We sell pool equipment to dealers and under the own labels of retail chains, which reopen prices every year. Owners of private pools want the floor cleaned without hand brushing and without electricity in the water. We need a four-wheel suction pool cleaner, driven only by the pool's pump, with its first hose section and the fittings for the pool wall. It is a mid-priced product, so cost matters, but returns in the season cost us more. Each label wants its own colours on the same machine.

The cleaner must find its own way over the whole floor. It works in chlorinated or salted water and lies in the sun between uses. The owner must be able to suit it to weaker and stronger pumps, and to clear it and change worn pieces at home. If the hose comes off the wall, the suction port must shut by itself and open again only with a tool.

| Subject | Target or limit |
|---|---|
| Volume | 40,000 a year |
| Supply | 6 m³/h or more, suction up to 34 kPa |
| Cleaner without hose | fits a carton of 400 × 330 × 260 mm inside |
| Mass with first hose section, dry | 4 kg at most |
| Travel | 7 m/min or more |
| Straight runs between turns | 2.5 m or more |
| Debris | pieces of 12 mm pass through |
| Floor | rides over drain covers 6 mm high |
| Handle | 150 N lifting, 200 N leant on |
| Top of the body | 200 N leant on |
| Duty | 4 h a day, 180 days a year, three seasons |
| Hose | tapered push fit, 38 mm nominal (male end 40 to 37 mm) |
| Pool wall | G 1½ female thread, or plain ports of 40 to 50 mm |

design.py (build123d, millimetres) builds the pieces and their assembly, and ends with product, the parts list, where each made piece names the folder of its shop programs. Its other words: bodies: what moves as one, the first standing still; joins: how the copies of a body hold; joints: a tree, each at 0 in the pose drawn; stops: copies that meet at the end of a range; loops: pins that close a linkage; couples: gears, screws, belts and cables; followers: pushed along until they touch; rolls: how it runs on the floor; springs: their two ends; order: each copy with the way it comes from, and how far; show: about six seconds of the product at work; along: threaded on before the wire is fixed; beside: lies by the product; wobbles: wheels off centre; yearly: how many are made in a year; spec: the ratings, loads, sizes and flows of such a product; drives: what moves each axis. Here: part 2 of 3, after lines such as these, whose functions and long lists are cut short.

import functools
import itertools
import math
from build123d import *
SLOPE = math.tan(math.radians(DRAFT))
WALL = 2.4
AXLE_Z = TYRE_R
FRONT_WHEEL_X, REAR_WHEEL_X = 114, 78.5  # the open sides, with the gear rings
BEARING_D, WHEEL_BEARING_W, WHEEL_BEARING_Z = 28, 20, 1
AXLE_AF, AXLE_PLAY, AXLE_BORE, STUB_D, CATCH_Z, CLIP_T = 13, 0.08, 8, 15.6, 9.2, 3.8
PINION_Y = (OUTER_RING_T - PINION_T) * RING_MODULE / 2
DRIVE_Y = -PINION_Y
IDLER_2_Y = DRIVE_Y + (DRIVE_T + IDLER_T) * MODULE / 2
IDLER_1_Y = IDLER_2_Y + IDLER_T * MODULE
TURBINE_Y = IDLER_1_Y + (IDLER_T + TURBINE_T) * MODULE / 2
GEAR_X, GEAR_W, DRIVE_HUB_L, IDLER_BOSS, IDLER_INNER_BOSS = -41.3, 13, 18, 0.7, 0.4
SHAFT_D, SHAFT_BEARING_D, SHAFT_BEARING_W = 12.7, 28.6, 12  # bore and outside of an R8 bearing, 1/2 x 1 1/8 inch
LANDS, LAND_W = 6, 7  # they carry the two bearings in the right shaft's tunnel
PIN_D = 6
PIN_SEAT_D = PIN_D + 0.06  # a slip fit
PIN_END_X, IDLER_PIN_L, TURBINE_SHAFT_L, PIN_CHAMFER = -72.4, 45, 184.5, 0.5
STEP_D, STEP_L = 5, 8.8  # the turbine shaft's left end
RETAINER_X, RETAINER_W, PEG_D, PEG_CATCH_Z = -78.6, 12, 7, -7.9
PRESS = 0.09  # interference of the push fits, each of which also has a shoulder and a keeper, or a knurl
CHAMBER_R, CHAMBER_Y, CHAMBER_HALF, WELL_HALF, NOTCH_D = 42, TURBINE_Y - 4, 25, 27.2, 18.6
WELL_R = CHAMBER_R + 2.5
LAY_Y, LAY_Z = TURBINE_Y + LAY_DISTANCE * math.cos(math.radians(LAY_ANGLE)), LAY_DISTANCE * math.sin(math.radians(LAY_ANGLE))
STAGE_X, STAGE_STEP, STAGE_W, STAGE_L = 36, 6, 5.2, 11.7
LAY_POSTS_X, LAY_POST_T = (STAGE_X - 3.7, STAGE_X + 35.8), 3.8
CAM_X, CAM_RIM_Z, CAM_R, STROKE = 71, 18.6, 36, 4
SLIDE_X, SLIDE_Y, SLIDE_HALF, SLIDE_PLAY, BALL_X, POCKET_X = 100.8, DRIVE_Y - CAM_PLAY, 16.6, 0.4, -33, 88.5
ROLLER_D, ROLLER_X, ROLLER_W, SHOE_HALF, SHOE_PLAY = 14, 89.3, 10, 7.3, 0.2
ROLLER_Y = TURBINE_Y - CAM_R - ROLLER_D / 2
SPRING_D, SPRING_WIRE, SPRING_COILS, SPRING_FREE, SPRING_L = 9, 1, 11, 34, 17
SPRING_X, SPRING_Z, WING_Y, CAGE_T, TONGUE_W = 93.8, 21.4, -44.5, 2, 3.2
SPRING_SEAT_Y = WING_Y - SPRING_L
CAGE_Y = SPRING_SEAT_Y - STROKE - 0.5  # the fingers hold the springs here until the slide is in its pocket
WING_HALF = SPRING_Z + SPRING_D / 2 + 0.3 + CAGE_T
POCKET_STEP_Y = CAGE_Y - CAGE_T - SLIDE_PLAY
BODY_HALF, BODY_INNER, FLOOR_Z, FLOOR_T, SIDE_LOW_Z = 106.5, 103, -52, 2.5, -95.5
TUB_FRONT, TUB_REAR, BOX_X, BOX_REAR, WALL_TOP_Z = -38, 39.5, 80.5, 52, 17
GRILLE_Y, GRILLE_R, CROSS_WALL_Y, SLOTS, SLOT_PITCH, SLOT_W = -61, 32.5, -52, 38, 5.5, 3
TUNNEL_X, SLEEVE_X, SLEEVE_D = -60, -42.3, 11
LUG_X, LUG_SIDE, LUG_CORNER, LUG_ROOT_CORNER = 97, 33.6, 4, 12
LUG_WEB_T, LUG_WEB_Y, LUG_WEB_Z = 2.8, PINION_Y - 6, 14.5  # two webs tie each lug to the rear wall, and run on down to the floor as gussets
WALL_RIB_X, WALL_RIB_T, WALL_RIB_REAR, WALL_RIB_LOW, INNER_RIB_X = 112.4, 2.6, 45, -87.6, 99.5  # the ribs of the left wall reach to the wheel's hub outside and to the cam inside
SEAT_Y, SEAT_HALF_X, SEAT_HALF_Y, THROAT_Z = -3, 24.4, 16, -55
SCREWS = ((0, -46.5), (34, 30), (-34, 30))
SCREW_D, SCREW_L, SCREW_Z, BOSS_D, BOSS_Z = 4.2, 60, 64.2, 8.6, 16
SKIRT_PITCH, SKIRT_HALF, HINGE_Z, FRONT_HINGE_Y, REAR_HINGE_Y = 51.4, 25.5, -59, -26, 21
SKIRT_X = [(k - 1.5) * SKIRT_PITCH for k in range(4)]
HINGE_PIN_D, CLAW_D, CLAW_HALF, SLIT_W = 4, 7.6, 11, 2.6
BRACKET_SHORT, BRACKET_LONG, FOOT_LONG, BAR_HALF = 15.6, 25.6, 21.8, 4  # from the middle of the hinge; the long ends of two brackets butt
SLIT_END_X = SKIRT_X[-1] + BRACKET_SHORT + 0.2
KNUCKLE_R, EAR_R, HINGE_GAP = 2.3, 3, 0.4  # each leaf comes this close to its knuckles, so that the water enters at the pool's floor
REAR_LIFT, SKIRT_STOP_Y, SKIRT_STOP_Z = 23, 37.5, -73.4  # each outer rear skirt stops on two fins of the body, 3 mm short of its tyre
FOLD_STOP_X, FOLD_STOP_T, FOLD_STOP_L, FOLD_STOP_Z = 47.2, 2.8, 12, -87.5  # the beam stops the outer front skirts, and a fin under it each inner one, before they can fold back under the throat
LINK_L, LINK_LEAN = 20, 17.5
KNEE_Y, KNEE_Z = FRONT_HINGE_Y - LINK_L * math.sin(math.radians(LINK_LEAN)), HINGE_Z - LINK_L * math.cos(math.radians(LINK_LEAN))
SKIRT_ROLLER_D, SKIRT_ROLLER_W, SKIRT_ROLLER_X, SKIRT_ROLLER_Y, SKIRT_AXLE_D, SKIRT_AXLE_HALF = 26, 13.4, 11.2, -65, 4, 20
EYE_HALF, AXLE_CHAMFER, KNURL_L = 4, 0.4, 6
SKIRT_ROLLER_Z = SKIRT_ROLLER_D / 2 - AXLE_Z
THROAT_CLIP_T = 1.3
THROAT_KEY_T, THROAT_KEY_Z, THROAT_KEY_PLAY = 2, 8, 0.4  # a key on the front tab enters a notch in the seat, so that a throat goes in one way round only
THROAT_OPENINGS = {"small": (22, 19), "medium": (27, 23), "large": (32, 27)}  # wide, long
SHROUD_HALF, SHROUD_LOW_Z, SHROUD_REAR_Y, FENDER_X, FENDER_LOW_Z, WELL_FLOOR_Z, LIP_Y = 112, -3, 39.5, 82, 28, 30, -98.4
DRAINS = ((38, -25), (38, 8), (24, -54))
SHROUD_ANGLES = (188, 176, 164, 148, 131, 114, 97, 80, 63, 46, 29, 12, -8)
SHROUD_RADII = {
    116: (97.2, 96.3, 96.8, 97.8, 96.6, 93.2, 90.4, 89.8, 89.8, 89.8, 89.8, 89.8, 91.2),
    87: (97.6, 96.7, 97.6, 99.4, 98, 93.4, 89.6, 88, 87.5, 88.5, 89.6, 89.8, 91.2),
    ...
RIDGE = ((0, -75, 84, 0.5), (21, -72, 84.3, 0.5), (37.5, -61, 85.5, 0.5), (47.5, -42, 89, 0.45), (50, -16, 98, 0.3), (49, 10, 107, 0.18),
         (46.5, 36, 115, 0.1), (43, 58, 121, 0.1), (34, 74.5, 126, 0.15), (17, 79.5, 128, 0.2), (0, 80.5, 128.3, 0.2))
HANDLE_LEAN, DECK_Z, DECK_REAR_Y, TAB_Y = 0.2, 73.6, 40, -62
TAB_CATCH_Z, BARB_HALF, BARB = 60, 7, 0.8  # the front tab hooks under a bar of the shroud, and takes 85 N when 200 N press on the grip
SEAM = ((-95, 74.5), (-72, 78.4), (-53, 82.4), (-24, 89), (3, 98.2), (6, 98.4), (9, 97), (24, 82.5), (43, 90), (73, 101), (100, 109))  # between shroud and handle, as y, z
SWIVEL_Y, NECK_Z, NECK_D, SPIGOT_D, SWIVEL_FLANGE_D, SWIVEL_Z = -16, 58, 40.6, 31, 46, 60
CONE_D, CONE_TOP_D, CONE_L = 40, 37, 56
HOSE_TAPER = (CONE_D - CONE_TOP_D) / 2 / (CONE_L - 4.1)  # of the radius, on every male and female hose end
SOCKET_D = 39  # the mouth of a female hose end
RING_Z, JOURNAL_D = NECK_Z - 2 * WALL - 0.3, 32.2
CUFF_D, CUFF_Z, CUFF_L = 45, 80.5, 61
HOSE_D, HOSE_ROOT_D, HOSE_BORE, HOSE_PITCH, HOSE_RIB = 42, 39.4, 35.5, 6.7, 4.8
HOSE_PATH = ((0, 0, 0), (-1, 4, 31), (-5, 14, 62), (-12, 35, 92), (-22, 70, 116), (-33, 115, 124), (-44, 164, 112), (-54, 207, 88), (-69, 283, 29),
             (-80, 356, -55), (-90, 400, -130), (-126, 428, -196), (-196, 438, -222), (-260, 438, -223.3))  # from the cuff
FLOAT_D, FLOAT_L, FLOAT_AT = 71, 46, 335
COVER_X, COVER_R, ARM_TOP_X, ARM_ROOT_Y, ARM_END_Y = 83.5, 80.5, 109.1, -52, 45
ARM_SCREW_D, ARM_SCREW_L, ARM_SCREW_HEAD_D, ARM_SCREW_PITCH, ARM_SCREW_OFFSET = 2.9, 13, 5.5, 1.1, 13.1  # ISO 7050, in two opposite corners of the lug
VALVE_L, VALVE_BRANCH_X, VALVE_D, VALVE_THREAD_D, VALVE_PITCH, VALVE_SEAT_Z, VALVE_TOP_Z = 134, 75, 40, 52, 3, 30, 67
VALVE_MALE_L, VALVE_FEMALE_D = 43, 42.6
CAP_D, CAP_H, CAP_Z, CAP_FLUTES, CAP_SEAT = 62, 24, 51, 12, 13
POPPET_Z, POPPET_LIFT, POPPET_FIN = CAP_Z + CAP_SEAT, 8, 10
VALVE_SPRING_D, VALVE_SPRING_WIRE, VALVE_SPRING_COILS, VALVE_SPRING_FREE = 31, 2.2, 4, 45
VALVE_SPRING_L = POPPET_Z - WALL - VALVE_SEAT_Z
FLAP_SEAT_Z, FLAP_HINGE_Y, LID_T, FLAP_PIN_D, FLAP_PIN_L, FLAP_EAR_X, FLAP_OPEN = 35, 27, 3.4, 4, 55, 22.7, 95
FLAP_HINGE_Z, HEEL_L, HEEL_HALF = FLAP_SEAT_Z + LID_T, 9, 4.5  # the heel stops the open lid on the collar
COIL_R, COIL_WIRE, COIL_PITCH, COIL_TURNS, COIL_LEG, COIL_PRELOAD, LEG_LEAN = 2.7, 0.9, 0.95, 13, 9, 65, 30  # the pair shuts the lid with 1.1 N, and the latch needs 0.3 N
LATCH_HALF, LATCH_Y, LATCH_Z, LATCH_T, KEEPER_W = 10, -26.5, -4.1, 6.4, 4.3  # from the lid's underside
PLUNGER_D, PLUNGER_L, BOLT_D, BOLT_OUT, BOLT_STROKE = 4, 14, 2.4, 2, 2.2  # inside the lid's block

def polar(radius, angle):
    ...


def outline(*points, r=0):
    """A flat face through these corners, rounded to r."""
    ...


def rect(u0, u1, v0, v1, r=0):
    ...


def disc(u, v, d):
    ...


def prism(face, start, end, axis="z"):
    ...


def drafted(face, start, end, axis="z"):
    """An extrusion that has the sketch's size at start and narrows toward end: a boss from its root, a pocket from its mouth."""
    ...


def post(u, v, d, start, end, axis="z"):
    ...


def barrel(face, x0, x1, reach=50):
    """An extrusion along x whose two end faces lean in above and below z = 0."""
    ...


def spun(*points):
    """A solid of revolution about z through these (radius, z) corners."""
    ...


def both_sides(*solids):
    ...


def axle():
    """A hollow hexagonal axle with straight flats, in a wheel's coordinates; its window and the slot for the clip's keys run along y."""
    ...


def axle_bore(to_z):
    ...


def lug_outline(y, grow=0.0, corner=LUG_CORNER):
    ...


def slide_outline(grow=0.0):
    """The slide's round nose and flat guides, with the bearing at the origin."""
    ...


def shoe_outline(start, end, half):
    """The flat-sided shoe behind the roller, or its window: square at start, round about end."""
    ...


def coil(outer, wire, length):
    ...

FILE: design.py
def side_wall():
    """The left side wall, which runs down between the skirts to close the suction room."""
    edge = outline((-93.5, 0), (-92.5, -9), (-84, -23), (-72, -30.8), (-62, -41), (-54.5, -57), (-50, -80), (-42, SIDE_LOW_Z), (30, SIDE_LOW_Z), (42, -82), (BOX_REAR - 0.7, FLOOR_Z - 1),
                   (BOX_REAR - 0.1, 0), (BOX_REAR - 0.3, WALL_TOP_Z), (-66, WALL_TOP_Z), (-92.5, 3))
    low = SIDE_LOW_Z - 2
    outside = [(BODY_HALF + low * SLOPE, low), (BODY_HALF, 0), (BODY_HALF - 20 * SLOPE, 20), (BODY_INNER + 70 * SLOPE, 20)]
    tub_section = outline(*outside, (BODY_INNER, FLOOR_Z + 1), (BODY_INNER + (FLOOR_Z + 1 - low) * SLOPE, low))
    nose_section = outline(*outside, (BODY_INNER - 0.1, 0), (BODY_INNER - 0.1 - low * SLOPE, low))
    return prism(edge, BODY_INNER - 1, BODY_HALF + 1, "x") & (prism(tub_section, TUB_FRONT + 1.5, 60, "y") + prism(nose_section, -100, TUB_FRONT + 1.5, "y"))


def tub():
    """Floor, front and rear wall of the left half."""
    with BuildPart() as half:
        add(drafted(outline((24.6, TUB_FRONT), (105, TUB_FRONT), (105, BOX_REAR), (BOX_X, BOX_REAR), (BOX_X, TUB_REAR), (24.6, TUB_REAR)), 0, FLOOR_Z))
        add(drafted(outline((WELL_HALF, TUB_FRONT + 2.5), (110, TUB_FRONT + 2.5), (110, BOX_REAR - 2.5), (BOX_X + 2.5, BOX_REAR - 2.5), (BOX_X + 2.5, TUB_REAR - 2.5), (WELL_HALF, TUB_REAR - 2.5)),
                    0, FLOOR_Z + FLOOR_T), mode=Mode.SUBTRACT)
        for y in (FRONT_HINGE_Y, REAR_HINGE_Y):  # the slits for the skirts' brackets, fed from the middle; a fin ends each row and closes it to the wall
            add(drafted(rect(SLIT_END_X, 104.5, y - 1.2, y + 1.2), FLOOR_Z + 1, HINGE_Z - KNUCKLE_R + 0.2))
            add(prism(rect(20, SLIT_END_X, y - SLIT_W / 2, y + SLIT_W / 2), FLOOR_Z - 1, FLOOR_Z + FLOOR_T + 0.1), mode=Mode.SUBTRACT)
            add(drafted(rect(20, WELL_HALF + 0.9, y - 3.6, y + 3.6), FLOOR_Z - 1, FLOOR_Z + 5.2), mode=Mode.SUBTRACT)
        add([drafted(rect(x0, x1, SKIRT_STOP_Y - 1.3, SKIRT_STOP_Y + 1.3), FLOOR_Z + 1, SKIRT_STOP_Z) for x0, x1 in ((52, 62), (SLIT_END_X, 104.5))])
    return half.part


def wall_ribs():
    """The left wall has no platform behind it: a frame of ribs carries its axle to the beam and the rear corner, at 18 MPa under 100 N"""
    half, root = WALL_RIB_T / 2, BODY_INNER + 1.5
    front, rear, top, waist, low = -STUB_D / 2 - 1, TURBINE_Y + SLEEVE_D / 2, WALL_TOP_Z - half - 0.1, -STUB_D / 2 + 0.3, FLOOR_Z + half + 0.5
    beam_front, beam_rear = SEAT_Y - SEAT_HALF_Y - 1.4, SEAT_Y + SEAT_HALF_Y + 1.4
    with BuildSketch() as frame:
        add([rect(TUB_FRONT + 2, WALL_RIB_REAR, top - half, top + half), rect(front, WALL_RIB_REAR, waist - half, waist + half), rect(beam_front, beam_rear, low - half, low + half)])
        add(rect(3 - half, 3 + half, low, top))
        for above, below in ((front, beam_front), (rear, beam_rear)):
            line = ((above, top), (above, -20), (below, low), (below, WALL_RIB_LOW))
            add(outline(*((y - half, z) for y, z in line), *((y + half, z) for y, z in line[::-1])))
    inside = [drafted(rect(INNER_RIB_X - 0.6, root, y - half - 0.4, y + half + 0.4), FLOOR_Z + 1, WALL_TOP_Z) for y in (front, rear + 4.2)]
    return [drafted(frame.face(), root, WALL_RIB_X, "x"), *inside]


def ramp():
    """The V-shaped beam under the floor that leads water to the throat, as an (x, z) outline."""
    return outline((20, FLOOR_Z + 1), (20, -58), (WELL_HALF, -58), (94, -86), (104.5, -88), (104.5, FLOOR_Z + 1))


def beam_core():
    """Hollows the left half of the beam from the side; its tip opens the window for the throat's catch."""
    def section(x, half, low, high):
        return Plane.YZ.offset(x) * rect(SEAT_Y - half, SEAT_Y + half, low, high).outer_wire()
    hollow = Solid.make_loft([section(BODY_HALF + 1, 15.8, -86, -51.6), section(94.5, 15.65, -83.6, -51.75), section(WELL_HALF + 0.5, 14.9, -55.5, -52.5)], ruled=True)
    return hollow.fuse(prism(rect(SEAT_Y - 12.5, SEAT_Y + 12.5, THROAT_Z - 0.1, THROAT_Z + 2.3), WELL_HALF + 1, SEAT_HALF_X - 0.3, "x"))


def on_axle(x, y, z=0.0, turn=0.0, way=1):
    """Lays a piece's z along way * x, with its own x turned from aft over the top."""
    return Location(Plane((x, y, z), x_dir=(0, *polar(1, turn)), z_dir=(way, 0, 0)))


def side_cores(side):
    """All that is hollowed from the left (1) or the right (-1) side of the lower body."""
    out, seat = BODY_HALF + 1, SHAFT_BEARING_D / 2
    shared = [beam_core(), on_axle(FRONT_WHEEL_X, 0) * axle_bore(BODY_INNER - FRONT_WHEEL_X),
              on_axle(0, PINION_Y) * spun((0, BOX_X - 0.5), (12, BOX_X - 0.5), (12, BOX_X + 2), (seat - 0.02, BOX_X + 2), (seat - 0.02, BOX_X + 23), (seat + 0.1, BODY_HALF - 1), (seat + 0.5, out), (0, out)),
              *(post(PINION_Y + u * ARM_SCREW_OFFSET, v * ARM_SCREW_OFFSET, 0.8 * ARM_SCREW_D + 0.1, out, ARM_TOP_X - ARM_SCREW_L - 1, "x") for u in (1, -1) for v in (1, -1))]
    if side > 0:
        with BuildSketch() as pocket:
            add(Pos(SLIDE_Y, 0) * slide_outline(SLIDE_PLAY))
            add(rect(POCKET_STEP_Y - 0.2, TUB_FRONT + 3.5, -WING_HALF - SLIDE_PLAY - 0.2, WING_HALF + SLIDE_PLAY + 0.2))
        # A tongue seats each spring, and its ramp lifts the spring off the cage's fingers as the slide goes in
        tongue = outline((POCKET_X - 1, POCKET_STEP_Y - 1), (BODY_HALF - 0.5, POCKET_STEP_Y - 1), (BODY_HALF - 0.5, CAGE_Y - 0.5), (SPRING_X + SPRING_D / 2, SPRING_SEAT_Y), (POCKET_X - 1, SPRING_SEAT_Y))
        tongues = [prism(tongue, -40, 40) & drafted(rect(-80, -50, z - TONGUE_W / 2, z + TONGUE_W / 2), POCKET_X - 1, out, "x") for z in (SPRING_Z, -SPRING_Z)]
        shaft_hole = rect(SLIDE_Y - 7.4, SLIDE_Y + 7.4 + STROKE, -7.4, 7.4, r=7.3)
        return [*shared, drafted(pocket.face(), out, POCKET_X, "x").cut(*tongues), prism(shaft_hole, POCKET_X + 1, POCKET_X - 4.5, "x"),
                prism(shoe_outline(TUB_FRONT, ROLLER_Y + STROKE + 0.3, SHOE_HALF + SHOE_PLAY), out, BODY_INNER - 0.2, "x"),
                prism(disc(TURBINE_Y, 0, STEP_D + 0.06), FRONT_WHEEL_X, BODY_INNER, "x"),
                prism(disc(LAY_Y, LAY_Z, 8), out, LAY_POSTS_X[1] + LAY_POST_T - 0.3, "x"), prism(disc(LAY_Y, LAY_Z, PIN_SEAT_D), LAY_POSTS_X[1] + LAY_POST_T, LAY_POSTS_X[0], "x")]
    tunnel = spun((0, TUNNEL_X + 3), (12, TUNNEL_X + 3), (12, TUNNEL_X - 2), (seat + 0.1, TUNNEL_X - 2), (seat + 0.6, -out), (0, -out))
    lands = spun((seat - 0.03, TUNNEL_X), (seat - 0.03, 1.5 - BODY_HALF), (seat + 0.7, -BODY_HALF), (seat + 2, -BODY_HALF), (seat + 2, TUNNEL_X))
    tunnel -= [lands & Rot(0, 0, 360 * k / LANDS) * drafted(rect(0, seat + 3, -LAND_W / 2 - 0.4, LAND_W / 2 + 0.4), TUNNEL_X + 1, -out) for k in range(LANDS)]  # straight and broad; the flutes between them have the draft
    pins = [on_axle(0, y) * spun((0, SLEEVE_X + 0.2), (PIN_SEAT_D / 2, SLEEVE_X + 0.2), (PIN_SEAT_D / 2, SLEEVE_X - 15), (PIN_D / 2 + 0.55, -out), (0, -out)) for y in (IDLER_2_Y, IDLER_1_Y, TURBINE_Y)]
    return [*(core.mirror(Plane.YZ) for core in shared), on_axle(0, DRIVE_Y) * tunnel, *pins, drafted(rect(-15, 15, FLOOR_Z + 2.2, -7.1), -FRONT_WHEEL_X - 2, SLEEVE_X - 2.8, "x")]


def gear_rooms():
    """Notches for the drive gear, the front idler and the layshaft's gears."""
    return [drafted(rect(GEAR_X - 1.3, -WELL_HALF - 0.5, CROSS_WALL_Y - 4, CROSS_WALL_Y + 1), 1, -14), drafted(rect(GEAR_X - 1.3, -WELL_HALF - 0.5, TUB_FRONT - 1, TUB_FRONT + 4), 1, -19),
            drafted(rect(STAGE_X - 2, STAGE_X + 31, TUB_FRONT - 1, TUB_FRONT + 4), 1, -35)]


def trough_room():
    return prism(disc(GRILLE_Y, 0, 2 * GRILLE_R - 5.4), -110, 110, "x") & drafted(rect(TUNNEL_X + 2, POCKET_X - 3.5, -100, CROSS_WALL_Y - 2.6), 0.5, -40)


def grille():
    """A trough of curved slats round the drive shafts; under the tunnel and the slide's pocket the slats are ribs."""
    with BuildPart() as trough:
        add(prism(disc(GRILLE_Y, 0, 2 * GRILLE_R), -104.5, 104.5, "x") & drafted(rect(-110, 110, -100, CROSS_WALL_Y), 0, -40))
        add(trough_room(), mode=Mode.SUBTRACT)
        with GridLocations(SLOT_PITCH, 0, SLOTS, 1):
            add(drafted(rect(-SLOT_W / 2, SLOT_W / 2, -96, CROSS_WALL_Y - 3.5), -GRILLE_R - 0.5, -2.6), mode=Mode.SUBTRACT)
        add(drafted(rect(-110, TUNNEL_X - 3, CROSS_WALL_Y - 5, 0), -40, 1), mode=Mode.SUBTRACT)
    return trough.part


def make_lower_body():
    """Carries every shaft. The mould parts at z = 0, through the shafts' axes, and has a side core on each side."""
    with BuildPart() as body:
        add([*both_sides(tub(), side_wall()), grille()])

        # Turbine well, throat seat and the beam that leads to it
        add(prism(disc(CHAMBER_Y, 0, 2 * WELL_R), -30, 30, "x") & drafted(rect(-WELL_HALF + 0.1, WELL_HALF - 0.1, -50, 60), 0, -50))
        add(drafted(rect(-26, 26, SEAT_Y - SEAT_HALF_Y - WALL - 0.2, SEAT_Y + SEAT_HALF_Y + WALL + 0.2), -28, THROAT_Z + 2))
        beam_front = SEAT_Y - SEAT_HALF_Y - WALL + 0.2
        add(both_sides(prism(ramp(), -30, 30, "y") & drafted(rect(SEAT_HALF_X - 1, 110, beam_front, SEAT_Y + SEAT_HALF_Y + WALL - 0.2), FLOOR_Z + 2, -90)))
        add(both_sides(drafted(rect(FOLD_STOP_X, FOLD_STOP_X + FOLD_STOP_T, beam_front, beam_front + FOLD_STOP_L), FLOOR_Z + 2, FOLD_STOP_Z)))
        add(prism(disc(CHAMBER_Y, 0, 2 * CHAMBER_R), -30, 30, "x") & drafted(rect(-CHAMBER_HALF, CHAMBER_HALF, -50, 60), 1, -50), mode=Mode.SUBTRACT)
        add([drafted(rect(-SEAT_HALF_X, SEAT_HALF_X, SEAT_Y - SEAT_HALF_Y, SEAT_Y + SEAT_HALF_Y), -53, -25), drafted(rect(-SEAT_HALF_X - 0.09, SEAT_HALF_X + 0.09, -30, 30), -61, THROAT_Z + 2),
             prism(disc(TURBINE_Y, 0, NOTCH_D), -WELL_HALF - 1, WELL_HALF + 1, "x")], mode=Mode.SUBTRACT)
        add(both_sides(*(drafted(rect(SEAT_HALF_X - 1, 46, y - 0.7, y + 0.7), -70, THROAT_Z + 0.5) for y in (SEAT_Y - 12.2, SEAT_Y + 12.2))), mode=Mode.SUBTRACT)  # free the spring tabs
        add(both_sides(*(drafted(rect(x - 0.7, x + 0.7, SEAT_Y - 5, SEAT_Y + 5), z + 1, z - 1) for x, z in ((30, -59.2), (34, -60.9), (38, -62.5)))))  # their thumb grips
        notch = THROAT_KEY_T / 2 + THROAT_KEY_PLAY
        add(drafted(rect(-notch, notch, beam_front - 1, SEAT_Y), THROAT_Z + 1, THROAT_Z + THROAT_KEY_Z + THROAT_KEY_PLAY), mode=Mode.SUBTRACT)  # for the throat's key

        # Room for the gears in the front wall, and three ties to the grille
        add(gear_rooms(), mode=Mode.SUBTRACT)
        for x in (-WELL_HALF + 1.2, 0, WELL_HALF - 1.2):
            add(drafted(rect(x - 1.2, x + 1.2, CROSS_WALL_Y - 1.5, TUB_FRONT + 1.8), 0, -8 if x == 0 else -22))
        add(drafted(rect(-WELL_HALF, -WELL_HALF + WALL, IDLER_2_Y - 5, IDLER_2_Y + 3), 0, 4))

        # Right side: shaft tunnel, and a platform with the sleeves and troughs for the three pins
        add(barrel(disc(DRIVE_Y, 0, SHAFT_BEARING_D + 5.2), -BODY_HALF + 0.3, TUNNEL_X))
        add(drafted(rect(-105, SLEEVE_X + 0.4, -17.6, 17.6), FLOOR_Z + 1, -5))
        for y in (IDLER_1_Y, TURBINE_Y):
            add(drafted(rect(-105, SLEEVE_X - 0.1, y - SLEEVE_D / 2 - 0.15, y + SLEEVE_D / 2 + 0.15), -6, 0))
        add(drafted(rect(RETAINER_X - 6, RETAINER_X + 6, -7, 7), -6, -2))
        add(barrel(disc(IDLER_2_Y, 0, SLEEVE_D), -105, SLEEVE_X - 0.3) & prism(rect(-110, 0, -60, 0), 0, -10))
        add([barrel(disc(y, 0, SLEEVE_D), PIN_END_X, SLEEVE_X - 0.3) & prism(rect(-110, 0, -60, 60), 0, 10) for y in (IDLER_2_Y, IDLER_1_Y, TURBINE_Y)])
        add(prism(disc(RETAINER_X, 0, PEG_D), 0, -9), mode=Mode.SUBTRACT)

        # Left side: the turbine shaft's seat, the slide's housing, a guard for its roller, and two ribbed posts for the layshaft
        add(post(TURBINE_Y, 0, SLEEVE_D, BODY_HALF - 1, PIN_END_X + TURBINE_SHAFT_L + 0.2, "x"))
        add(barrel(Pos(SLIDE_Y, 0) * slide_outline(WALL + SLIDE_PLAY), POCKET_X - WALL, BODY_HALF - 0.3))
        add([drafted(rect(POCKET_X - WALL - 0.1, BODY_HALF - 0.2, POCKET_STEP_Y - 2.7, TUB_FRONT + 2), 0, way * (WING_HALF + 2.8)) for way in (1, -1)])
        add(drafted(rect(BODY_HALF - 8, BODY_HALF + 4, WING_Y - 12, WING_Y - 5, r=3.4), WING_HALF + 4, WING_HALF), mode=Mode.SUBTRACT)  # a notch over the upper spring
        add(drafted(rect(POCKET_X - 3.1, POCKET_X + 0.3, TUB_FRONT + 1, FRONT_HINGE_Y - 3.4), FLOOR_Z + 1, 6))
        add([drafted(rect(x, x + LAY_POST_T, LAY_Y - 6.5, LAY_Y + 7), FLOOR_Z + 1, LAY_Z + 6) for x in LAY_POSTS_X])
        add([drafted(rect(x0, x1, y - 1.1, y + 1.1), FLOOR_Z + 1, LAY_Z - 5) for y in (LAY_Y - 5, LAY_Y + 5.5) for x0, x1 in ((WELL_HALF - 1.6, LAY_POSTS_X[0] + 1.5), (LAY_POSTS_X[1] + 2, LAY_POSTS_X[1] + 12))])
        add(wall_ribs())

        # Front axles, and the lugs that carry the transfer shafts and rear arms
        lug = [barrel(lug_outline(PINION_Y, 0.4, LUG_ROOT_CORNER), BOX_X, LUG_X - 2), barrel(lug_outline(PINION_Y, 0.5), LUG_X - 4, LUG_X),
               prism(lug_outline(PINION_Y), LUG_X - 1, LUG_X, "x"), drafted(lug_outline(PINION_Y), LUG_X, BODY_HALF, "x"),
               drafted(rect(BOX_X, 105, BOX_REAR - 2.5, BOX_REAR), 0, 15), prism(rect(BOX_X + 1, LUG_X - 1, BOX_REAR - 1, PINION_Y - 15), -1.2, 1.2)]
        gusset = prism(outline((TUB_REAR, 1), (LUG_WEB_Y + 1, 1), (LUG_WEB_Y + 1, -LUG_WEB_Z), (BOX_REAR + 1, FLOOR_Z), (TUB_REAR, FLOOR_Z)), BOX_X - 1, LUG_X + 1, "x")
        for x in (BOX_X + 0.3, LUG_X - 3.4):
            web = rect(x, x + LUG_WEB_T, BOX_REAR - 2, LUG_WEB_Y)
            lug += [drafted(web, 0, LUG_WEB_Z), drafted(web, 0, FLOOR_Z - 1) & gusset]
        add(both_sides(*lug, barrel(disc(0, 0, STUB_D), 105, FRONT_WHEEL_X + WHEEL_BEARING_Z), on_axle(FRONT_WHEEL_X, 0) * axle()))

        # Screw bosses
        for x, y in SCREWS:
            foot = FLOOR_Z + 1 if x else -2
            add(post(x, y, BOSS_D + 2 * (BOSS_Z - foot) * SLOPE, foot, BOSS_Z))
            add([post(x, y, 0.8 * SCREW_D + 0.1, BOSS_Z, 1), *([post(x, y, 5.4, FLOOR_Z, -1.5)] if x else [])], mode=Mode.SUBTRACT)
        add(side_cores(1) + side_cores(-1), mode=Mode.SUBTRACT)
    return body.part


def make_turbine_cover():
    """Closes the well from above and carries the swivel. The shroud's floor bears on its four ribs."""
    def hood(radius, half, start):
        with BuildSketch() as profile:
            with Locations((CHAMBER_Y, 0)):
                Circle(radius)
            add(outline((CHAMBER_Y - radius, 0), (CHAMBER_Y, 0), (CHAMBER_Y, radius), (CHAMBER_Y - radius * (1 - SLOPE), radius)))
        return prism(profile.face(), -30, 30, "x") & drafted(rect(-half, half, -50, 60), start, 50)

    front, rear = CHAMBER_Y - WELL_R, CHAMBER_Y + WELL_R
    with BuildPart() as cover:
        add([hood(WELL_R, WELL_HALF, 0), post(0, SWIVEL_Y, NECK_D, 40, NECK_Z)])
        add(both_sides(drafted(rect(WELL_HALF - 1, WELL_HALF + 4, 23, 25.2), 0, WELL_FLOOR_Z), drafted(rect(12, 14.2, front - 6, front + 1), 0, WELL_FLOOR_Z),
                       prism(rect(6, 22, front - 2, front + 1), 0, 2), prism(rect(6, 22, front - 2, front - 0.2), 0, -3)))
        lip = rect(-WELL_HALF - 1.8, WELL_HALF + 1.8, SHROUD_REAR_Y + 1, rear + 1.9)
        add([prism(lip, 0, 2), prism(lip, 0, -3).cut(prism(rect(-WELL_HALF - 0.1, WELL_HALF + 0.1, 0, rear + 0.2), 0, -4))])
        add([hood(CHAMBER_R, CHAMBER_HALF, 0), post(0, SWIVEL_Y, NECK_D - 4.4, 38, NECK_Z - WALL), prism(disc(0, SWIVEL_Y, JOURNAL_D + 0.4), 50, NECK_Z),
             prism(disc(TURBINE_Y, 0, NOTCH_D), -WELL_HALF - 1, WELL_HALF + 1, "x")], mode=Mode.SUBTRACT)
    return cover.part


def make_swivel_cone():
    """z = 0 is the face that turns on the washer."""
    top, base, hole = CONE_TOP_D / 2, CONE_D / 2, SPIGOT_D / 2 + 0.05
    with BuildPart() as cone:
        with BuildSketch(Plane.XZ):
            Polygon((hole + 0.4, 0), (SWIVEL_FLANGE_D / 2, 0), (SWIVEL_FLANGE_D / 2 - 0.05, 2.2), (base + 0.3, 2.5), (base, 3.5), (top, CONE_L - 0.6), (top - 0.5, CONE_L), (top - 1.5, CONE_L),
                    (top - 2.1, WALL), (hole, WALL), (hole, 1), align=None)
        revolve(axis=Axis.Z)
    return cone.part


def make_swivel_washer():
    return coil(SWIVEL_FLANGE_D, (SWIVEL_FLANGE_D - JOURNAL_D - 0.5) / 2, SWIVEL_Z - NECK_Z)


def make_swivel_ring():
    """Comes up through the cover's neck, in which it turns, and snaps into the cone."""
    spigot, journal, shoulder = SPIGOT_D / 2, JOURNAL_D / 2, SWIVEL_Z - RING_Z - 0.05
    catch = shoulder + WALL + 0.1
    with BuildPart() as ring:
        with BuildSketch(Plane.XZ):
            Polygon((spigot - 1.6, 0), (journal + 1.4, 0), (journal + 1.4, WALL - 0.12), (journal, WALL), (journal, shoulder), (spigot, shoulder), (spigot, catch), (spigot + 0.45, catch), (spigot + 0.45, catch + 1),
                    (spigot - 0.3, catch + 3), (spigot - 1.8, catch + 3), align=None)
        revolve(axis=Axis.Z)
    return ring.part


def ridge_curve(place):
    """A closed curve beside the handle's ridge. place(y, z, lean) gives how far it lies outside the ridge, and its height."""
    stations = [*RIDGE, *((-x, y, z, lean) for x, y, z, lean in RIDGE[-2:0:-1])]
    points = []
    for k, (x, y, z, lean) in enumerate(stations):
        before, after = stations[k - 1], stations[(k + 1) % len(stations)]
        out, height = place(y, z, lean)
        points.append(Vector(x, y, height) + Vector(after[1] - before[1], before[0] - after[0]).normalized() * out)
    return Wire([Edge.make_spline(points, periodic=True, parameters=list(range(len(points) + 1)))])


def flank(height, inset=0.0):
    """The leaning outside that the handle shares with the shroud's collar, at this height."""
    return ridge_curve(lambda y, z, lean: (WALL + HANDLE_LEAN * (z - 1.5 - height) - inset, height))


def under(line, lower=0.0):
    """All that lies under a line of (y, z) points."""
    return prism(outline(*((y, z - lower) for y, z in line), (line[-1][0], 20), (line[0][0], 20)), -90, 90, "x")


def drum(wall):
    """The shroud's skin, or the room inside it."""
    sections = []
    for x in sorted({sign * x for x in SHROUD_RADII for sign in (1, -1)}):
        points = [(x, *polar(radius - wall, angle)) for radius, angle in zip(SHROUD_RADII[abs(x)], SHROUD_ANGLES)]
        sections.append(Wire([Edge.make_spline(points, parameters=[SHROUD_ANGLES[0] - angle for angle in SHROUD_ANGLES]), Edge.make_line(points[-1], points[0])]))
    side, fender, rear = SHROUD_HALF - wall, FENDER_X + wall, SHROUD_REAR_Y - wall
    plan = outline((-side, -110), (side, -110), (side, 100), (fender, 100), (fender, rear), (-fender, rear), (-fender, 100), (-side, 100))
    plan = plan.fillet_2d(4 + wall, [corner for corner in plan.vertices() if abs(corner.Y - rear) < 0.1])
    return (Solid.make_loft(sections) & drafted(plan, SHROUD_LOW_Z, 110)).solid()


def hollowed(outside, inside):
    """The shell between two solids that stand on one plane."""
    (foot, *skin), (mouth, *lining) = (solid.faces().sort_by(Axis.Z) for solid in (outside, inside))
    return Solid(Shell([*skin, *lining, Face(foot.outer_wire(), [mouth.outer_wire()])])).fix()


def shroud_notches():
    """What is cut up into the shroud's lower edge: the arches behind the wheels, and ways for shafts, arms and the turbine cover."""
    low, inner = SHROUD_LOW_Z - 2, SHROUD_HALF - WALL
    arch = outline((-39, low), (47, low), (43, 62), (-35, 62))
    arch = arch.fillet_2d(26, [corner for corner in arch.vertices() if corner.Y > 0])
    ways = [outline((y - 8, low), (y + 8 + more, low), (y + 7.3 + more, 4), (y + 3.5 + more, 8), (y - 3.5, 8), (y - 7.3, 4)) for y, more in ((DRIVE_Y, STROKE), (PINION_Y, 0))]
    rear = outline((-inner + 0.1, low), (inner - 0.1, low), (inner - 0.5, FENDER_LOW_Z), (FENDER_X - 3, FENDER_LOW_Z), (FENDER_X - 4, 0.3), (WELL_HALF + 0.8, 0.3), (WELL_HALF + 0.4, WELL_FLOOR_Z + 4.4),
                   (-WELL_HALF - 0.4, WELL_FLOOR_Z + 4.4), (-WELL_HALF - 0.8, 0.3), (-FENDER_X + 4, 0.3), (-FENDER_X + 3, FENDER_LOW_Z), (-inner + 0.5, FENDER_LOW_Z))
    return [*both_sides(*(prism(face, inner - 3, 200, "x") for face in (arch, *ways))), prism(rear, SHROUD_REAR_Y - 3.3, 200, "y")]


def swivel_well(grow, floor, top):
    """The pit inside the collar, in which the swivel stands."""
    def ring(height):
        return ridge_curve(lambda y, z, lean: (HANDLE_LEAN * (z - 1.5 - seam_z(y)) + 0.3 + grow - (90 - height) * 2 * SLOPE, height))
    return Solid.make_loft([ring(floor), ring(top)], ruled=True)


def catch_window():
    """Comes up through the well's floor, and leaves the bar under which the handle hooks."""
    return drafted(rect(-BARB_HALF - 1, BARB_HALF + 1, TAB_Y - 5, TAB_Y - 0.6), WELL_FLOOR_Z - 1, TAB_CATCH_Z)


def make_shroud():
    """A drum between the front wheels that rises to a collar round the swivel's well."""
    floor = WELL_FLOOR_Z
    with BuildPart() as lining:
        add(drum(WALL))
        add([swivel_well(2.2, floor, 110), *(post(x, y, 9, floor + 1, BOSS_Z) for x, y in SCREWS)], mode=Mode.SUBTRACT)
    with BuildPart() as pit:
        add(swivel_well(0, floor + WALL, 112) & prism(outline((-100, 20), (SHROUD_REAR_Y - 3.5, 20), (SHROUD_REAR_Y - 2.9, 66), (60, 66), (60, 120), (-100, 120)), -90, 90, "x"))
        add([*(post(x, y, 9.4, floor + 1, SCREW_Z - (2.2 if x else 0)) for x, y in SCREWS), drafted(rect(-12.8, 12.8, TAB_Y - 3.8, TAB_Y + 4.6), floor + 1, 68),
             drafted(rect(-1.2, 1.2, TAB_Y + 3.5, SCREWS[0][1] - 3.5), floor + 1, 60),
             *(drafted(rect(x - 1.3, x + 1.3, y + 3, SHROUD_REAR_Y), floor + 1, 60) for x, y in SCREWS[1:])], mode=Mode.SUBTRACT)  # ribs carry the handle's pull from the posts into the wall
    with BuildPart() as skin:
        add([drum(0), Solid.make_loft([flank(60), flank(104)], ruled=True) & (under(SEAM, 0.15) & drafted(rect(-90, 90, -100, SHROUD_REAR_Y - 0.9), 55, 110)),
             prism(outline((LIP_Y, SHROUD_LOW_Z), (LIP_Y + 2.9, SHROUD_LOW_Z), (LIP_Y + 2.9, 1.5), (LIP_Y + 0.2, -0.4)), -SHROUD_HALF + 0.2, SHROUD_HALF - 0.2, "x")])
        add(pit.solid(), mode=Mode.SUBTRACT)
    with BuildPart() as shroud:
        add(hollowed(skin.solid(), lining.solid()))
        add([prism(rect(-WELL_HALF - 0.3, WELL_HALF + 0.3, SWIVEL_Y - SWIVEL_FLANGE_D / 2 - 0.6, SHROUD_REAR_Y - 3), floor - 1, floor + WALL + 2),
             *both_sides(*(prism(rect(x - 2, x + 2, y - 6, y + 6), floor - 1, floor + 3) for x, y in DRAINS)), drafted(rect(-10.5, 10.5, TAB_Y - 1.4, TAB_Y + 2.6), 69, floor + WALL), catch_window(),
             *(hole for x, y in SCREWS for hole in (post(x, y, SCREW_D + 1.1, SCREW_Z + 1, floor + 1), post(x, y, SCREW_D + 0.75, BOSS_Z - 1, floor + 1))), *shroud_notches()], mode=Mode.SUBTRACT)
    return shroud.part


def seam_z(y):
    return next(z0 + (z1 - z0) * (y - y0) / (y1 - y0) for (y0, z0), (y1, z1) in zip(SEAM, SEAM[1:]) if y <= y1)


def deck_line():
    """The lower edge of the handle's inner wall: level along the deck, then up to the grip."""
    return (SEAM[0][0], DECK_Z), (DECK_REAR_Y + 1, DECK_Z), (47, seam_z(47) - 1), *((y, z - 1) for y, z in SEAM[-2:])


def barb_window():
    """The slot in the deck through which the barb's top is moulded."""
    return drafted(rect(-BARB_HALF - 0.3, BARB_HALF + 0.3, TAB_Y - 3.8, TAB_Y - 0.8), DECK_Z + 4, TAB_CATCH_Z - 0.05)

def make_handle():
    """A ring of inverted V section: a slim rim round the swivel in front, a deep grip behind, and a deck that covers the well."""
    low = DECK_Z - 6

    def inner(height, inset=0.0):
        return ridge_curve(lambda y, z, lean: (-WALL - lean * (z - 1.5 - height) + inset, height))

    crest = [ridge_curve(lambda y, z, lean: (out, z - drop)) for out, drop in ((WALL, 1.5), (1.5, 0.4), (0, 0), (-1.5, 0.4), (-WALL, 1.5))]
    channel = [ridge_curve(lambda y, z, lean: (out, z - 3.4)) for out in (-0.7, 0.6)]
    loop = [crest[-1], inner(low), inner(low, 2.1), *channel, flank(low, 2.2), flank(low), crest[0]]
    faces = [*Shell.make_loft(crest).faces(), *(face for pair in zip(loop, loop[1:]) for face in Shell.make_loft(pair, ruled=True).faces())]
    inside = Solid.extrude(Face(ridge_curve(lambda y, z, lean: (0, 10))), (0, 0, 130))
    with BuildPart() as handle:
        add(Solid(Shell(faces)).fix())
        add(under(SEAM).cut(inside), mode=Mode.SUBTRACT)
        add(under(deck_line()) & inside, mode=Mode.SUBTRACT)
        add(Solid.extrude(Face(inner(DECK_Z + 1, 1)).moved(Location((0, 0, -1))), (0, 0, WALL)) & prism(rect(-60, 60, -90, DECK_REAR_Y), 60, 90))
        add(spun((26.5, DECK_Z + 1), (30.5, DECK_Z + 1), (30, DECK_Z + WALL + 0.8), (26.5, DECK_Z + WALL + 0.8)).moved(Location((0, SWIVEL_Y))))
        add(post(0, SWIVEL_Y, 55, DECK_Z + 5, DECK_Z - 1), mode=Mode.SUBTRACT)
        add(drafted(rect(-10, 10, TAB_Y - 1.25, TAB_Y + 1.45), DECK_Z + 0.5, TAB_CATCH_Z - 4.5))
        add(barb_window(), mode=Mode.SUBTRACT)
        catch, tip = TAB_CATCH_Z - 0.05, TAB_Y - 1.3 - BARB
        add(prism(outline((TAB_Y, catch), (tip, catch), (tip + 0.05, catch - 1), (TAB_Y - 0.8, catch - 4.4), (TAB_Y, catch - 4.4)), -BARB_HALF, BARB_HALF, "x"))
        for x, y in SCREWS[1:]:  # each boss has a socket over the shroud's post, which keeps the barb under its bar
            add(post(x, y, 12, DECK_Z + 0.5, SCREW_Z - 3.9))
            add([post(x, y, 8.9, DECK_Z + 4, SCREW_Z), prism(disc(x, y, SCREW_D + 0.4), SCREW_Z + 1, SCREW_Z - 3), post(x, y, 9.05, SCREW_Z - 4, SCREW_Z - 2.2)], mode=Mode.SUBTRACT)
    return handle.part


def make_body_screw():
    with BuildPart() as screw:
        with BuildSketch(Plane.XZ):
            Polygon((0, -SCREW_L), (0.4, -SCREW_L), (SCREW_D / 2, 3.36 - SCREW_L), (SCREW_D / 2, 0), (4, 0), (4, 2), (2.6, 3.5), (0, 3.5), align=None)
        revolve(axis=Axis.Z)
        with Locations((0, 0, 3.5)):
            Box(4.4, 0.9, 4, mode=Mode.SUBTRACT)
            Box(0.9, 4.4, 4, mode=Mode.SUBTRACT)
    return screw.part


def claw_mouth():
    """The bore of a snap hinge and the way into it from above."""
    with BuildSketch() as mouth:
        Circle(HINGE_PIN_D / 2 + 0.13)
        Polygon((-1.6, 0), (1.6, 0), (1.6, 2.3), (2.9, 4.5), (-2.9, 4.5), (-1.6, 2.3), align=None)
    return mouth.face()


def strip(*points, r):
    """A wall of even thickness along a line with rounded bends."""
    with BuildSketch() as wall:
        with BuildLine():
            FilletPolyline(*points, radius=r)
            offset(amount=WALL / 2, side=Side.BOTH)
        make_face()
    return wall.face()


def make_skirt_bracket():
    """A T-foot that slides in the floor's slit, and a hinge pin on the x axis. Its bar and knuckles close the gap between the floor and the leaf.
    The brackets of a row butt on each other between the throat's tab and the slit's end; the short end lets the last one in."""
    floor, neck = FLOOR_Z - HINGE_Z, SLIT_W / 2 - 0.1
    with BuildPart() as bracket:
        with BuildSketch(Plane.YZ.offset(-BRACKET_SHORT)):
            Polygon((neck, floor - 1), (neck, floor + FLOOR_T + 0.1), (3, floor + FLOOR_T + 0.1), (3, floor + 4.4), (-3, floor + 4.4), (-3, floor + FLOOR_T + 0.1),
                    (-neck, floor + FLOOR_T + 0.1), (-neck, floor - 1), align=None)
        extrude(amount=BRACKET_SHORT + FOOT_LONG, dir=(1, 0, 0))
        add([drafted(rect(-BRACKET_SHORT, BRACKET_LONG, CLAW_D / 2 + 0.3, floor - 0.1), 0, way * BAR_HALF, "y") for way in (1, -1)])
        add(prism(disc(0, 0, HINGE_PIN_D), -CLAW_HALF - 1, CLAW_HALF + 1, "x"))
        for start, end in ((CLAW_HALF + 0.3, BRACKET_LONG), (-CLAW_HALF - 0.3, -BRACKET_SHORT)):
            add([prism(rect(-1.3, 1.3, 0, floor - 1), start, end, "x"), prism(disc(0, 0, 2 * KNUCKLE_R), start, end, "x")])
    return bracket.part


def make_skirt_link():
    """The upper leaf of a front skirt: a claw above, a pin between two boxed ears below. A rib covers the lower leaf's claw."""
    rib = CLAW_D / 2 + 0.3 - LINK_L
    with BuildSketch() as ear:
        add([disc(0, -LINK_L, 2 * EAR_R), rect(-EAR_R, EAR_R, -LINK_L, rib + 0.5)])
        add(rect(2.2, 5, -LINK_L - 5, 0), mode=Mode.SUBTRACT)
    with BuildPart() as link:
        add(prism(rect(-SKIRT_HALF, SKIRT_HALF, rib + 1, -KNUCKLE_R - HINGE_GAP, r=0.6), 0, -WALL, "y"))
        add([prism(disc(0, 0, CLAW_D), -CLAW_HALF, CLAW_HALF, "x"), prism(rect(-CLAW_HALF, CLAW_HALF, -5, -1), 0, -WALL, "y")])
        add(prism(claw_mouth(), -CLAW_HALF, CLAW_HALF, "x"), mode=Mode.SUBTRACT)
        add([drafted(rect(-SKIRT_HALF, SKIRT_HALF, rib, rib + 1.8), 0, end, "y") for end in (-4.5, 2.2)])
        add(both_sides(prism(ear.face(), CLAW_HALF + 3.3, SKIRT_HALF, "x")))
        add(both_sides(prism(rect(CLAW_HALF + 5, SKIRT_HALF - 1.6, -LINK_L - 1, -LINK_L + 3.6), -3, 0, "y")), mode=Mode.SUBTRACT)
        add(prism(disc(0, -LINK_L, HINGE_PIN_D), -CLAW_HALF - 4, CLAW_HALF + 4, "x"))
    return link.part


def skirt(leaf, claw_half, *middle):
    """A leaf of full width under a claw, moulded along its hinge. middle: narrower (outline, half width) pairs."""
    with BuildSketch() as claw:
        Circle(CLAW_D / 2)
        add(rect(-1.3, 1.3, -7, 0))
        add(claw_mouth(), mode=Mode.SUBTRACT)
    with BuildPart() as flap:
        for way in (1, -1):
            add([drafted(face, 0, way * half, "x") for face, half in ((leaf, SKIRT_HALF), (claw.face(), claw_half), *middle)])
    return flap.part


def make_front_skirt():
    """A shoe that slides just clear of the floor, with an eye for the rollers' axle."""
    sole, y, z = -AXLE_Z - KNEE_Z + 2.2, SKIRT_ROLLER_Y - KNEE_Y, SKIRT_ROLLER_Z - KNEE_Z
    with BuildSketch() as eye:
        with Locations((y, z)):
            Circle(SKIRT_AXLE_D / 2 + 2.1)
        add(rect(y - 1.4, y + 1.4, sole, z))
    with BuildPart() as shoe:
        add(skirt(strip((0, -EAR_R - HINGE_GAP - WALL / 2), (0, sole), (y + 11.5, sole), r=6), CLAW_HALF + 3,
                  (strip((y + 13, sole + 0.05), (y - 5, sole + 0.05), (y - 9, z - 2.5), r=5), SKIRT_ROLLER_X - 0.3), (eye.face(), EYE_HALF)))
        add([post(y, z, SKIRT_AXLE_D + 0.35, way * EYE_HALF, 0, "x") for way in (1, -1)], mode=Mode.SUBTRACT)
    return shoe.part


def rear_leaf(*points, r):
    """A leaf that hangs close under its bracket's knuckles and trails on the floor. points: aft of the hinge, and above the sole."""
    sole = -AXLE_Z - HINGE_Z + WALL / 2
    return skirt(strip((0, -KNUCKLE_R - HINGE_GAP - WALL / 2), (0, -11), *((y, sole + rise) for y, rise in points), r=r), CLAW_HALF)


def make_outer_rear_skirt():
    return rear_leaf((27, 0), (35, 0), (39, 3.5), r=6)


def sole_slot():
    return drafted(rect(-14, 14, 21.7, 24.3), -AXLE_Z - HINGE_Z - 1, -AXLE_Z - HINGE_Z + WALL + 0.1)


def make_inner_rear_skirt():
    with BuildPart() as flap:
        add(rear_leaf((16, 0), (30, 0), (33, 6), r=3.5))
        add(sole_slot(), mode=Mode.SUBTRACT)
    return flap.part


def make_skirt_roller():
    """A cup that opens toward the skirt, z outward. Its boss reaches to the skirt's eye."""
    r, seat, deep, mouth = SKIRT_ROLLER_D / 2, (SKIRT_AXLE_D - PRESS) / 2, SKIRT_AXLE_HALF - SKIRT_ROLLER_X, EYE_HALF + 0.3 - SKIRT_ROLLER_X
    with BuildPart() as roller:
        with BuildSketch(Plane.XZ) as section:
            Polygon((r - 2, 0), (r, 0), (r - 0.15, SKIRT_ROLLER_W), (0, SKIRT_ROLLER_W), (0, SKIRT_ROLLER_W - 2.4), (seat - 0.7, SKIRT_ROLLER_W - 2.4), (seat - 0.6, deep), (seat, deep),
                    (seat, deep - KNURL_L - 1), (seat + 0.25, mouth), (seat + 1.7, mouth), (seat + 2, SKIRT_ROLLER_W - 2), (r - 2.2, SKIRT_ROLLER_W - 2), align=None)
            fillet(section.vertices().group_by(Axis.Y)[-1].sort_by(Axis.X)[-1], 1.8)
        revolve(axis=Axis.Z)
    return roller.part


def make_roller_axle():
    """Stainless, with a rolled knurl at each end that bites into a roller"""
    with BuildPart() as axle_pin:
        Cylinder(SKIRT_AXLE_D / 2, 2 * SKIRT_AXLE_HALF)
        chamfer(axle_pin.edges().filter_by(GeomType.CIRCLE), AXLE_CHAMFER)
    return axle_pin.part


def throat_slits():
    """They free the throat's two side plates, which are its clips."""
    return both_sides(drafted(rect(SEAT_HALF_X - 3.7, SEAT_HALF_X - 0.3 - THROAT_CLIP_T, -60, 60), -0.5, 9.5))


def throat(size):
    """A D-shaped inlet between two clips. z = 0 faces the pool's floor; its top follows the vanes' sweep."""
    wide, long = THROAT_OPENINGS[size]
    half_x, half_y, roof = SEAT_HALF_X - 0.3, SEAT_HALF_Y - 0.25, 10

    def duct(grow):
        front = -half_y + 2 - grow
        with BuildSketch() as plan:
            with BuildLine():
                Polyline((-wide / 2 - grow, front + 5), (-wide / 2 - grow, front), (wide / 2 + grow, front), (wide / 2 + grow, front + 5))
                Line((wide / 2 + grow, front + 5), (wide * 0.3 + grow, front + long * 0.8 + grow * 1.4))
                ThreePointArc((wide * 0.3 + grow, front + long * 0.8 + grow * 1.4), (0, front + long + 2 * grow), (-wide * 0.3 - grow, front + long * 0.8 + grow * 1.4))
                Line((-wide * 0.3 - grow, front + long * 0.8 + grow * 1.4), (-wide / 2 - grow, front + 5))
            make_face()
        return plan.face()

    with BuildPart() as inlet:
        add(drafted(rect(-half_x, half_x, -half_y, half_y), 0, 24))
        add(drafted(rect(-half_x + 2, half_x - 2, -half_y + 1.9, half_y - 1.9), 0, roof), mode=Mode.SUBTRACT)
        add(drafted(rect(-half_x + 2.1, half_x - 2.1, -half_y + 2.1, half_y + 2), 25, roof + 2), mode=Mode.SUBTRACT)
        add(drafted(rect(-half_x + 7, half_x - 7, -half_y - 2, 0), 25, 16.5), mode=Mode.SUBTRACT)
        add(drafted(duct(1.7), roof + 1, 0))
        add(drafted(duct(-0.1), 0, 17), mode=Mode.SUBTRACT)
        add(prism(disc(TURBINE_Y - SEAT_Y - 2, -THROAT_Z, 2 * CHAMBER_R + 2), -30, 30, "x"), mode=Mode.SUBTRACT)
        add(throat_slits(), mode=Mode.SUBTRACT)
        tab = SKIRT_X[2] - BRACKET_SHORT - 0.3
        for way, end in ((-1, FRONT_HINGE_Y - SEAT_Y), (1, REAR_HINGE_Y - SEAT_Y - 1.4)):  # two tabs lock the skirts' brackets, and their fins close the middle of each row
            add([prism(rect(-tab, tab, way * (half_y - 1), end), 0, 2), drafted(rect(-tab, tab, end - way * 1.7, end), 0, HINGE_Z - THROAT_Z - 2)])
        add(drafted(rect(-THROAT_KEY_T / 2, THROAT_KEY_T / 2, -half_y - 2.8, -half_y + 1), 1, THROAT_KEY_Z))
        add(both_sides(prism(outline((half_x - 1, 0), (half_x + 0.9, 0), (half_x + 0.9, 0.5), (half_x - 0.1, 2.1), (half_x - 1, 2.1)), -11, 11, "y"),
                       drafted(rect(half_x - THROAT_CLIP_T + 0.05, half_x - 0.05, -14, 14), 0, -4.5)))
    return inlet.part


def make_small_throat():
    return throat("small")


def make_medium_throat():
    return throat("medium")


def make_large_throat():
    return throat("large")


@functools.cache
def hose_line():
    lengths = itertools.accumulate((math.dist(a, b) for a, b in zip(HOSE_PATH, HOSE_PATH[1:])), initial=0)
    return Edge.make_spline([Vector(point) for point in HOSE_PATH], tangents=[(0, 0, 1), (-1, 0, 0)], parameters=list(lengths), scale=False)


def on_hose(length):
    """The plane across the hose, so far from the cuff."""
    line = hose_line()
    way = line.tangent_at(min(length / line.length, 1))
    return Plane(line.position_at(min(length / line.length, 1)), x_dir=way.cross(Vector(-0.6, -1, -0.9)), z_dir=way)


def make_leader_hose():
    """Corrugated, with a plain male end of 38 mm nominal size."""
    def ring(length, d):
        return Wire.make_circle(d / 2, on_hose(length))

    length, root, half = hose_line().length, HOSE_ROOT_D / 2, HOSE_RIB / 2
    rib = Face.revolve(Edge.make_spline([(root, 0, -half), (HOSE_D / 2, 0, 0), (root, 0, half)], tangents=[(0, 0, 1)] * 3), 360, Axis.Z)
    places = [on_hose((k + 0.75) * HOSE_PITCH) for k in range(int((length - 50) / HOSE_PITCH))]
    rings = [ring(0, HOSE_ROOT_D), *(Wire.make_circle(root, place.offset(way * half)) for place in places for way in (-1, 1)), ring(length, CONE_TOP_D)]
    bore = [rings[-1], *(ring(length * k / 60, HOSE_BORE) for k in range(60, -1, -1)), rings[0]]
    pairs = [*zip(rings[::2], rings[1::2]), *zip(bore, bore[1:])]
    with BuildPart() as hose:
        add(Solid(Shell([*(place * rib for place in places), *(Face.make_surface_from_curves(a.edge(), b.edge()) for a, b in pairs)])).fix())
    return hose.part


def make_hose_cuff():
    """It wedges on the swivel's cone, and the suction draws it tighter."""
    mouth = CONE_D / 2 - (CUFF_Z - SWIVEL_Z - 3.5) * HOSE_TAPER - 0.02
    with BuildPart() as cuff:
        with BuildSketch(Plane.XZ):
            Polygon((mouth + 0.6, 0), (CUFF_D / 2 - 0.5, 0), (CUFF_D / 2, 0.6), (CUFF_D / 2 - 0.2, CUFF_L - 0.6), (CUFF_D / 2 - 0.8, CUFF_L), (HOSE_BORE / 2, CUFF_L),
                    (mouth - 40 * HOSE_TAPER, 40), (mouth - HOSE_TAPER, 1), align=None)
        revolve(axis=Axis.Z)
    return cuff.part


def make_hose_float():
    """A ball with two flats, stretched over the hose's ribs."""
    half, bore = FLOAT_L / 2, HOSE_ROOT_D / 2
    with BuildPart() as ball:
        Sphere(FLOAT_D / 2)
        Box(FLOAT_D, FLOAT_D, FLOAT_L, mode=Mode.INTERSECT)
        add(spun((0, -half), (bore + 0.3, -half), (bore - 0.1, 0), (bore + 0.3, half), (0, half)), mode=Mode.SUBTRACT)
    return ball.part


def thread_turn(outer, inner, wide, narrow, pitch):
    """One right-hand turn that starts on +x: wide at the outer radius, narrow at the inner."""
    with BuildPart() as turn:
        with BuildSketch(Plane.XZ):
            Polygon((outer, -wide / 2), (outer, wide / 2), (inner, narrow / 2), (inner, -narrow / 2), align=None)
        sweep(path=Edge.make_helix(pitch, pitch, outer), is_frenet=True)
    return turn.part


def valve_cores():
    """The two ends of the bypass valve's through pipe, and its branch."""
    r, x, stop = VALVE_D / 2, VALVE_BRANCH_X, POPPET_Z - POPPET_FIN - POPPET_LIFT
    along = Plane.YZ.location
    seats = [Rot(0, 0, 45 + 90 * k) * drafted(rect(12, 24, -1.2, 1.2), 0, VALVE_SEAT_Z) for k in range(4)]  # the spring stands on them
    branch = spun((0, 1), (14.6, 1), (18.6, 10), (20.6, VALVE_SEAT_Z - 2), (20.9, stop), (22.1, stop), (22.4, VALVE_TOP_Z + 1), (0, VALVE_TOP_Z + 1)).cut(*seats)
    socket = [(SOCKET_D / 2 - depth * HOSE_TAPER, VALVE_L - depth) for depth in (VALVE_MALE_L, -1)]
    return along * spun((0, -1), (r - 3.2, -1), (r - 3.9, x), (0, x)), along * spun((0, x), (r - 3.9, x), *socket, (0, VALVE_L + 1)), Pos(x, 0, 0) * branch


def make_valve_body():
    """A tee: male and female hose ends of 38 mm nominal size along x, and a threaded branch along z."""
    r, x, tip = VALVE_D / 2, VALVE_BRANCH_X, CONE_TOP_D / 2
    with BuildPart() as tee:
        add(Plane.YZ.location * spun((0, 0), (tip, 0), (tip + VALVE_MALE_L * HOSE_TAPER, VALVE_MALE_L), (r, x), (VALVE_FEMALE_D / 2, VALVE_L), (0, VALVE_L)))
        with BuildSketch(Plane.XZ.shift_origin((x, 0, 0))):
            Polygon((0, 0), (r - 1, 0), (21.5, 10), (23.4, VALVE_SEAT_Z - 2), (24.4, CAP_Z - 8), (24.8, CAP_Z), (VALVE_THREAD_D / 2, CAP_Z + 1), (VALVE_THREAD_D / 2, VALVE_TOP_Z - 1), (25, VALVE_TOP_Z), (0, VALVE_TOP_Z), align=None)
        revolve(axis=Axis((x, 0, 0), (0, 0, 1)))
        groove = thread_turn(VALVE_THREAD_D / 2 + 0.2, VALVE_THREAD_D / 2 - 1, 2.1, 0.8, VALVE_PITCH)
        for k in range(7):
            add(Pos(x, 0, CAP_Z - 2 + k * VALVE_PITCH) * groove, mode=Mode.SUBTRACT)
        for core in valve_cores():
            add(core, mode=Mode.SUBTRACT)
    return tee.part


def make_valve_cap():
    """Screwing it in pushes the poppet against its spring, so that less water bypasses the cleaner."""
    r, bore = CAP_D / 2, VALVE_THREAD_D / 2
    with BuildPart() as cap:
        with BuildSketch(Plane.XZ):
            Polygon((bore + 0.8, 0), (r, 0), (r - 0.3, CAP_H - 5), (r - 4.5, CAP_H), (19.5, CAP_H), (18.6, CAP_H - 1), (17, CAP_SEAT), (19, CAP_SEAT), (20.6, CAP_H - 2.6), (bore - 2.5, CAP_H - 2.6),
                    (bore - 2.4, CAP_H - 6), (bore + 0.15, CAP_H - 6), (bore + 0.35, 1), align=None)
        revolve(axis=Axis.Z)
        add(Pos(0, 0, VALVE_PITCH + 1) * thread_turn(bore + 0.6, bore - 0.7, 1.8, 0.5, VALVE_PITCH))
        with PolarLocations(0, CAP_FLUTES):
            add(drafted(outline((r - 1.3, -4.4), (r + 1, -6.4), (r + 1, 6.4), (r - 1.3, 4.4)), CAP_H, -0.5).moved(Location((-0.3, 0))), mode=Mode.SUBTRACT)
    return cap.part


def make_valve_poppet():
    """z = 0 seals on the cap's seat; four fins guide it and let water past."""
    with BuildPart() as poppet:
        with BuildSketch(Plane.XZ):
            Polygon((0, 20), (5, 20), (12, 0), (19.2, 0), (19.2, -WALL), (12.9, -WALL), (12.7, -8), (11, -8), (10.6, -WALL), (3.5, 18), (0, 18), align=None)
        revolve(axis=Axis.Z)
        with PolarLocations(0, 4, start_angle=45):
            add(drafted(rect(17.5, 21.8, -1, 1), 0, -POPPET_FIN))
    return poppet.part


def make_valve_spring():
    return coil(VALVE_SPRING_D, VALVE_SPRING_WIRE, VALVE_SPRING_L)


def leg_bed(y0, y1, low):
    """A pad, as a (y, z) outline, on whose sloping top a leg of the flap's springs lies."""
    lean = math.radians(LEG_LEAN)
    top = [(y, FLAP_HINGE_Z - (COIL_R + COIL_WIRE / 2) / math.cos(lean) - (y - FLAP_HINGE_Y) * math.tan(lean)) for y in (y1, y0)]
    return outline((y0 - 0.3, low), (y1 + 0.3, low), *top)


def keeper_slot(end):
    """The slot in the keeper, open to the front, that takes the latch's bolt; along x from the keeper's inner face to end."""
    half, z = BOLT_D / 2 + 0.2, FLAP_SEAT_Z + LATCH_Z
    return prism(rect(LATCH_Y - 4, LATCH_Y + half + 0.3, z - half, z + half), -LATCH_HALF - 0.2, end, "x")
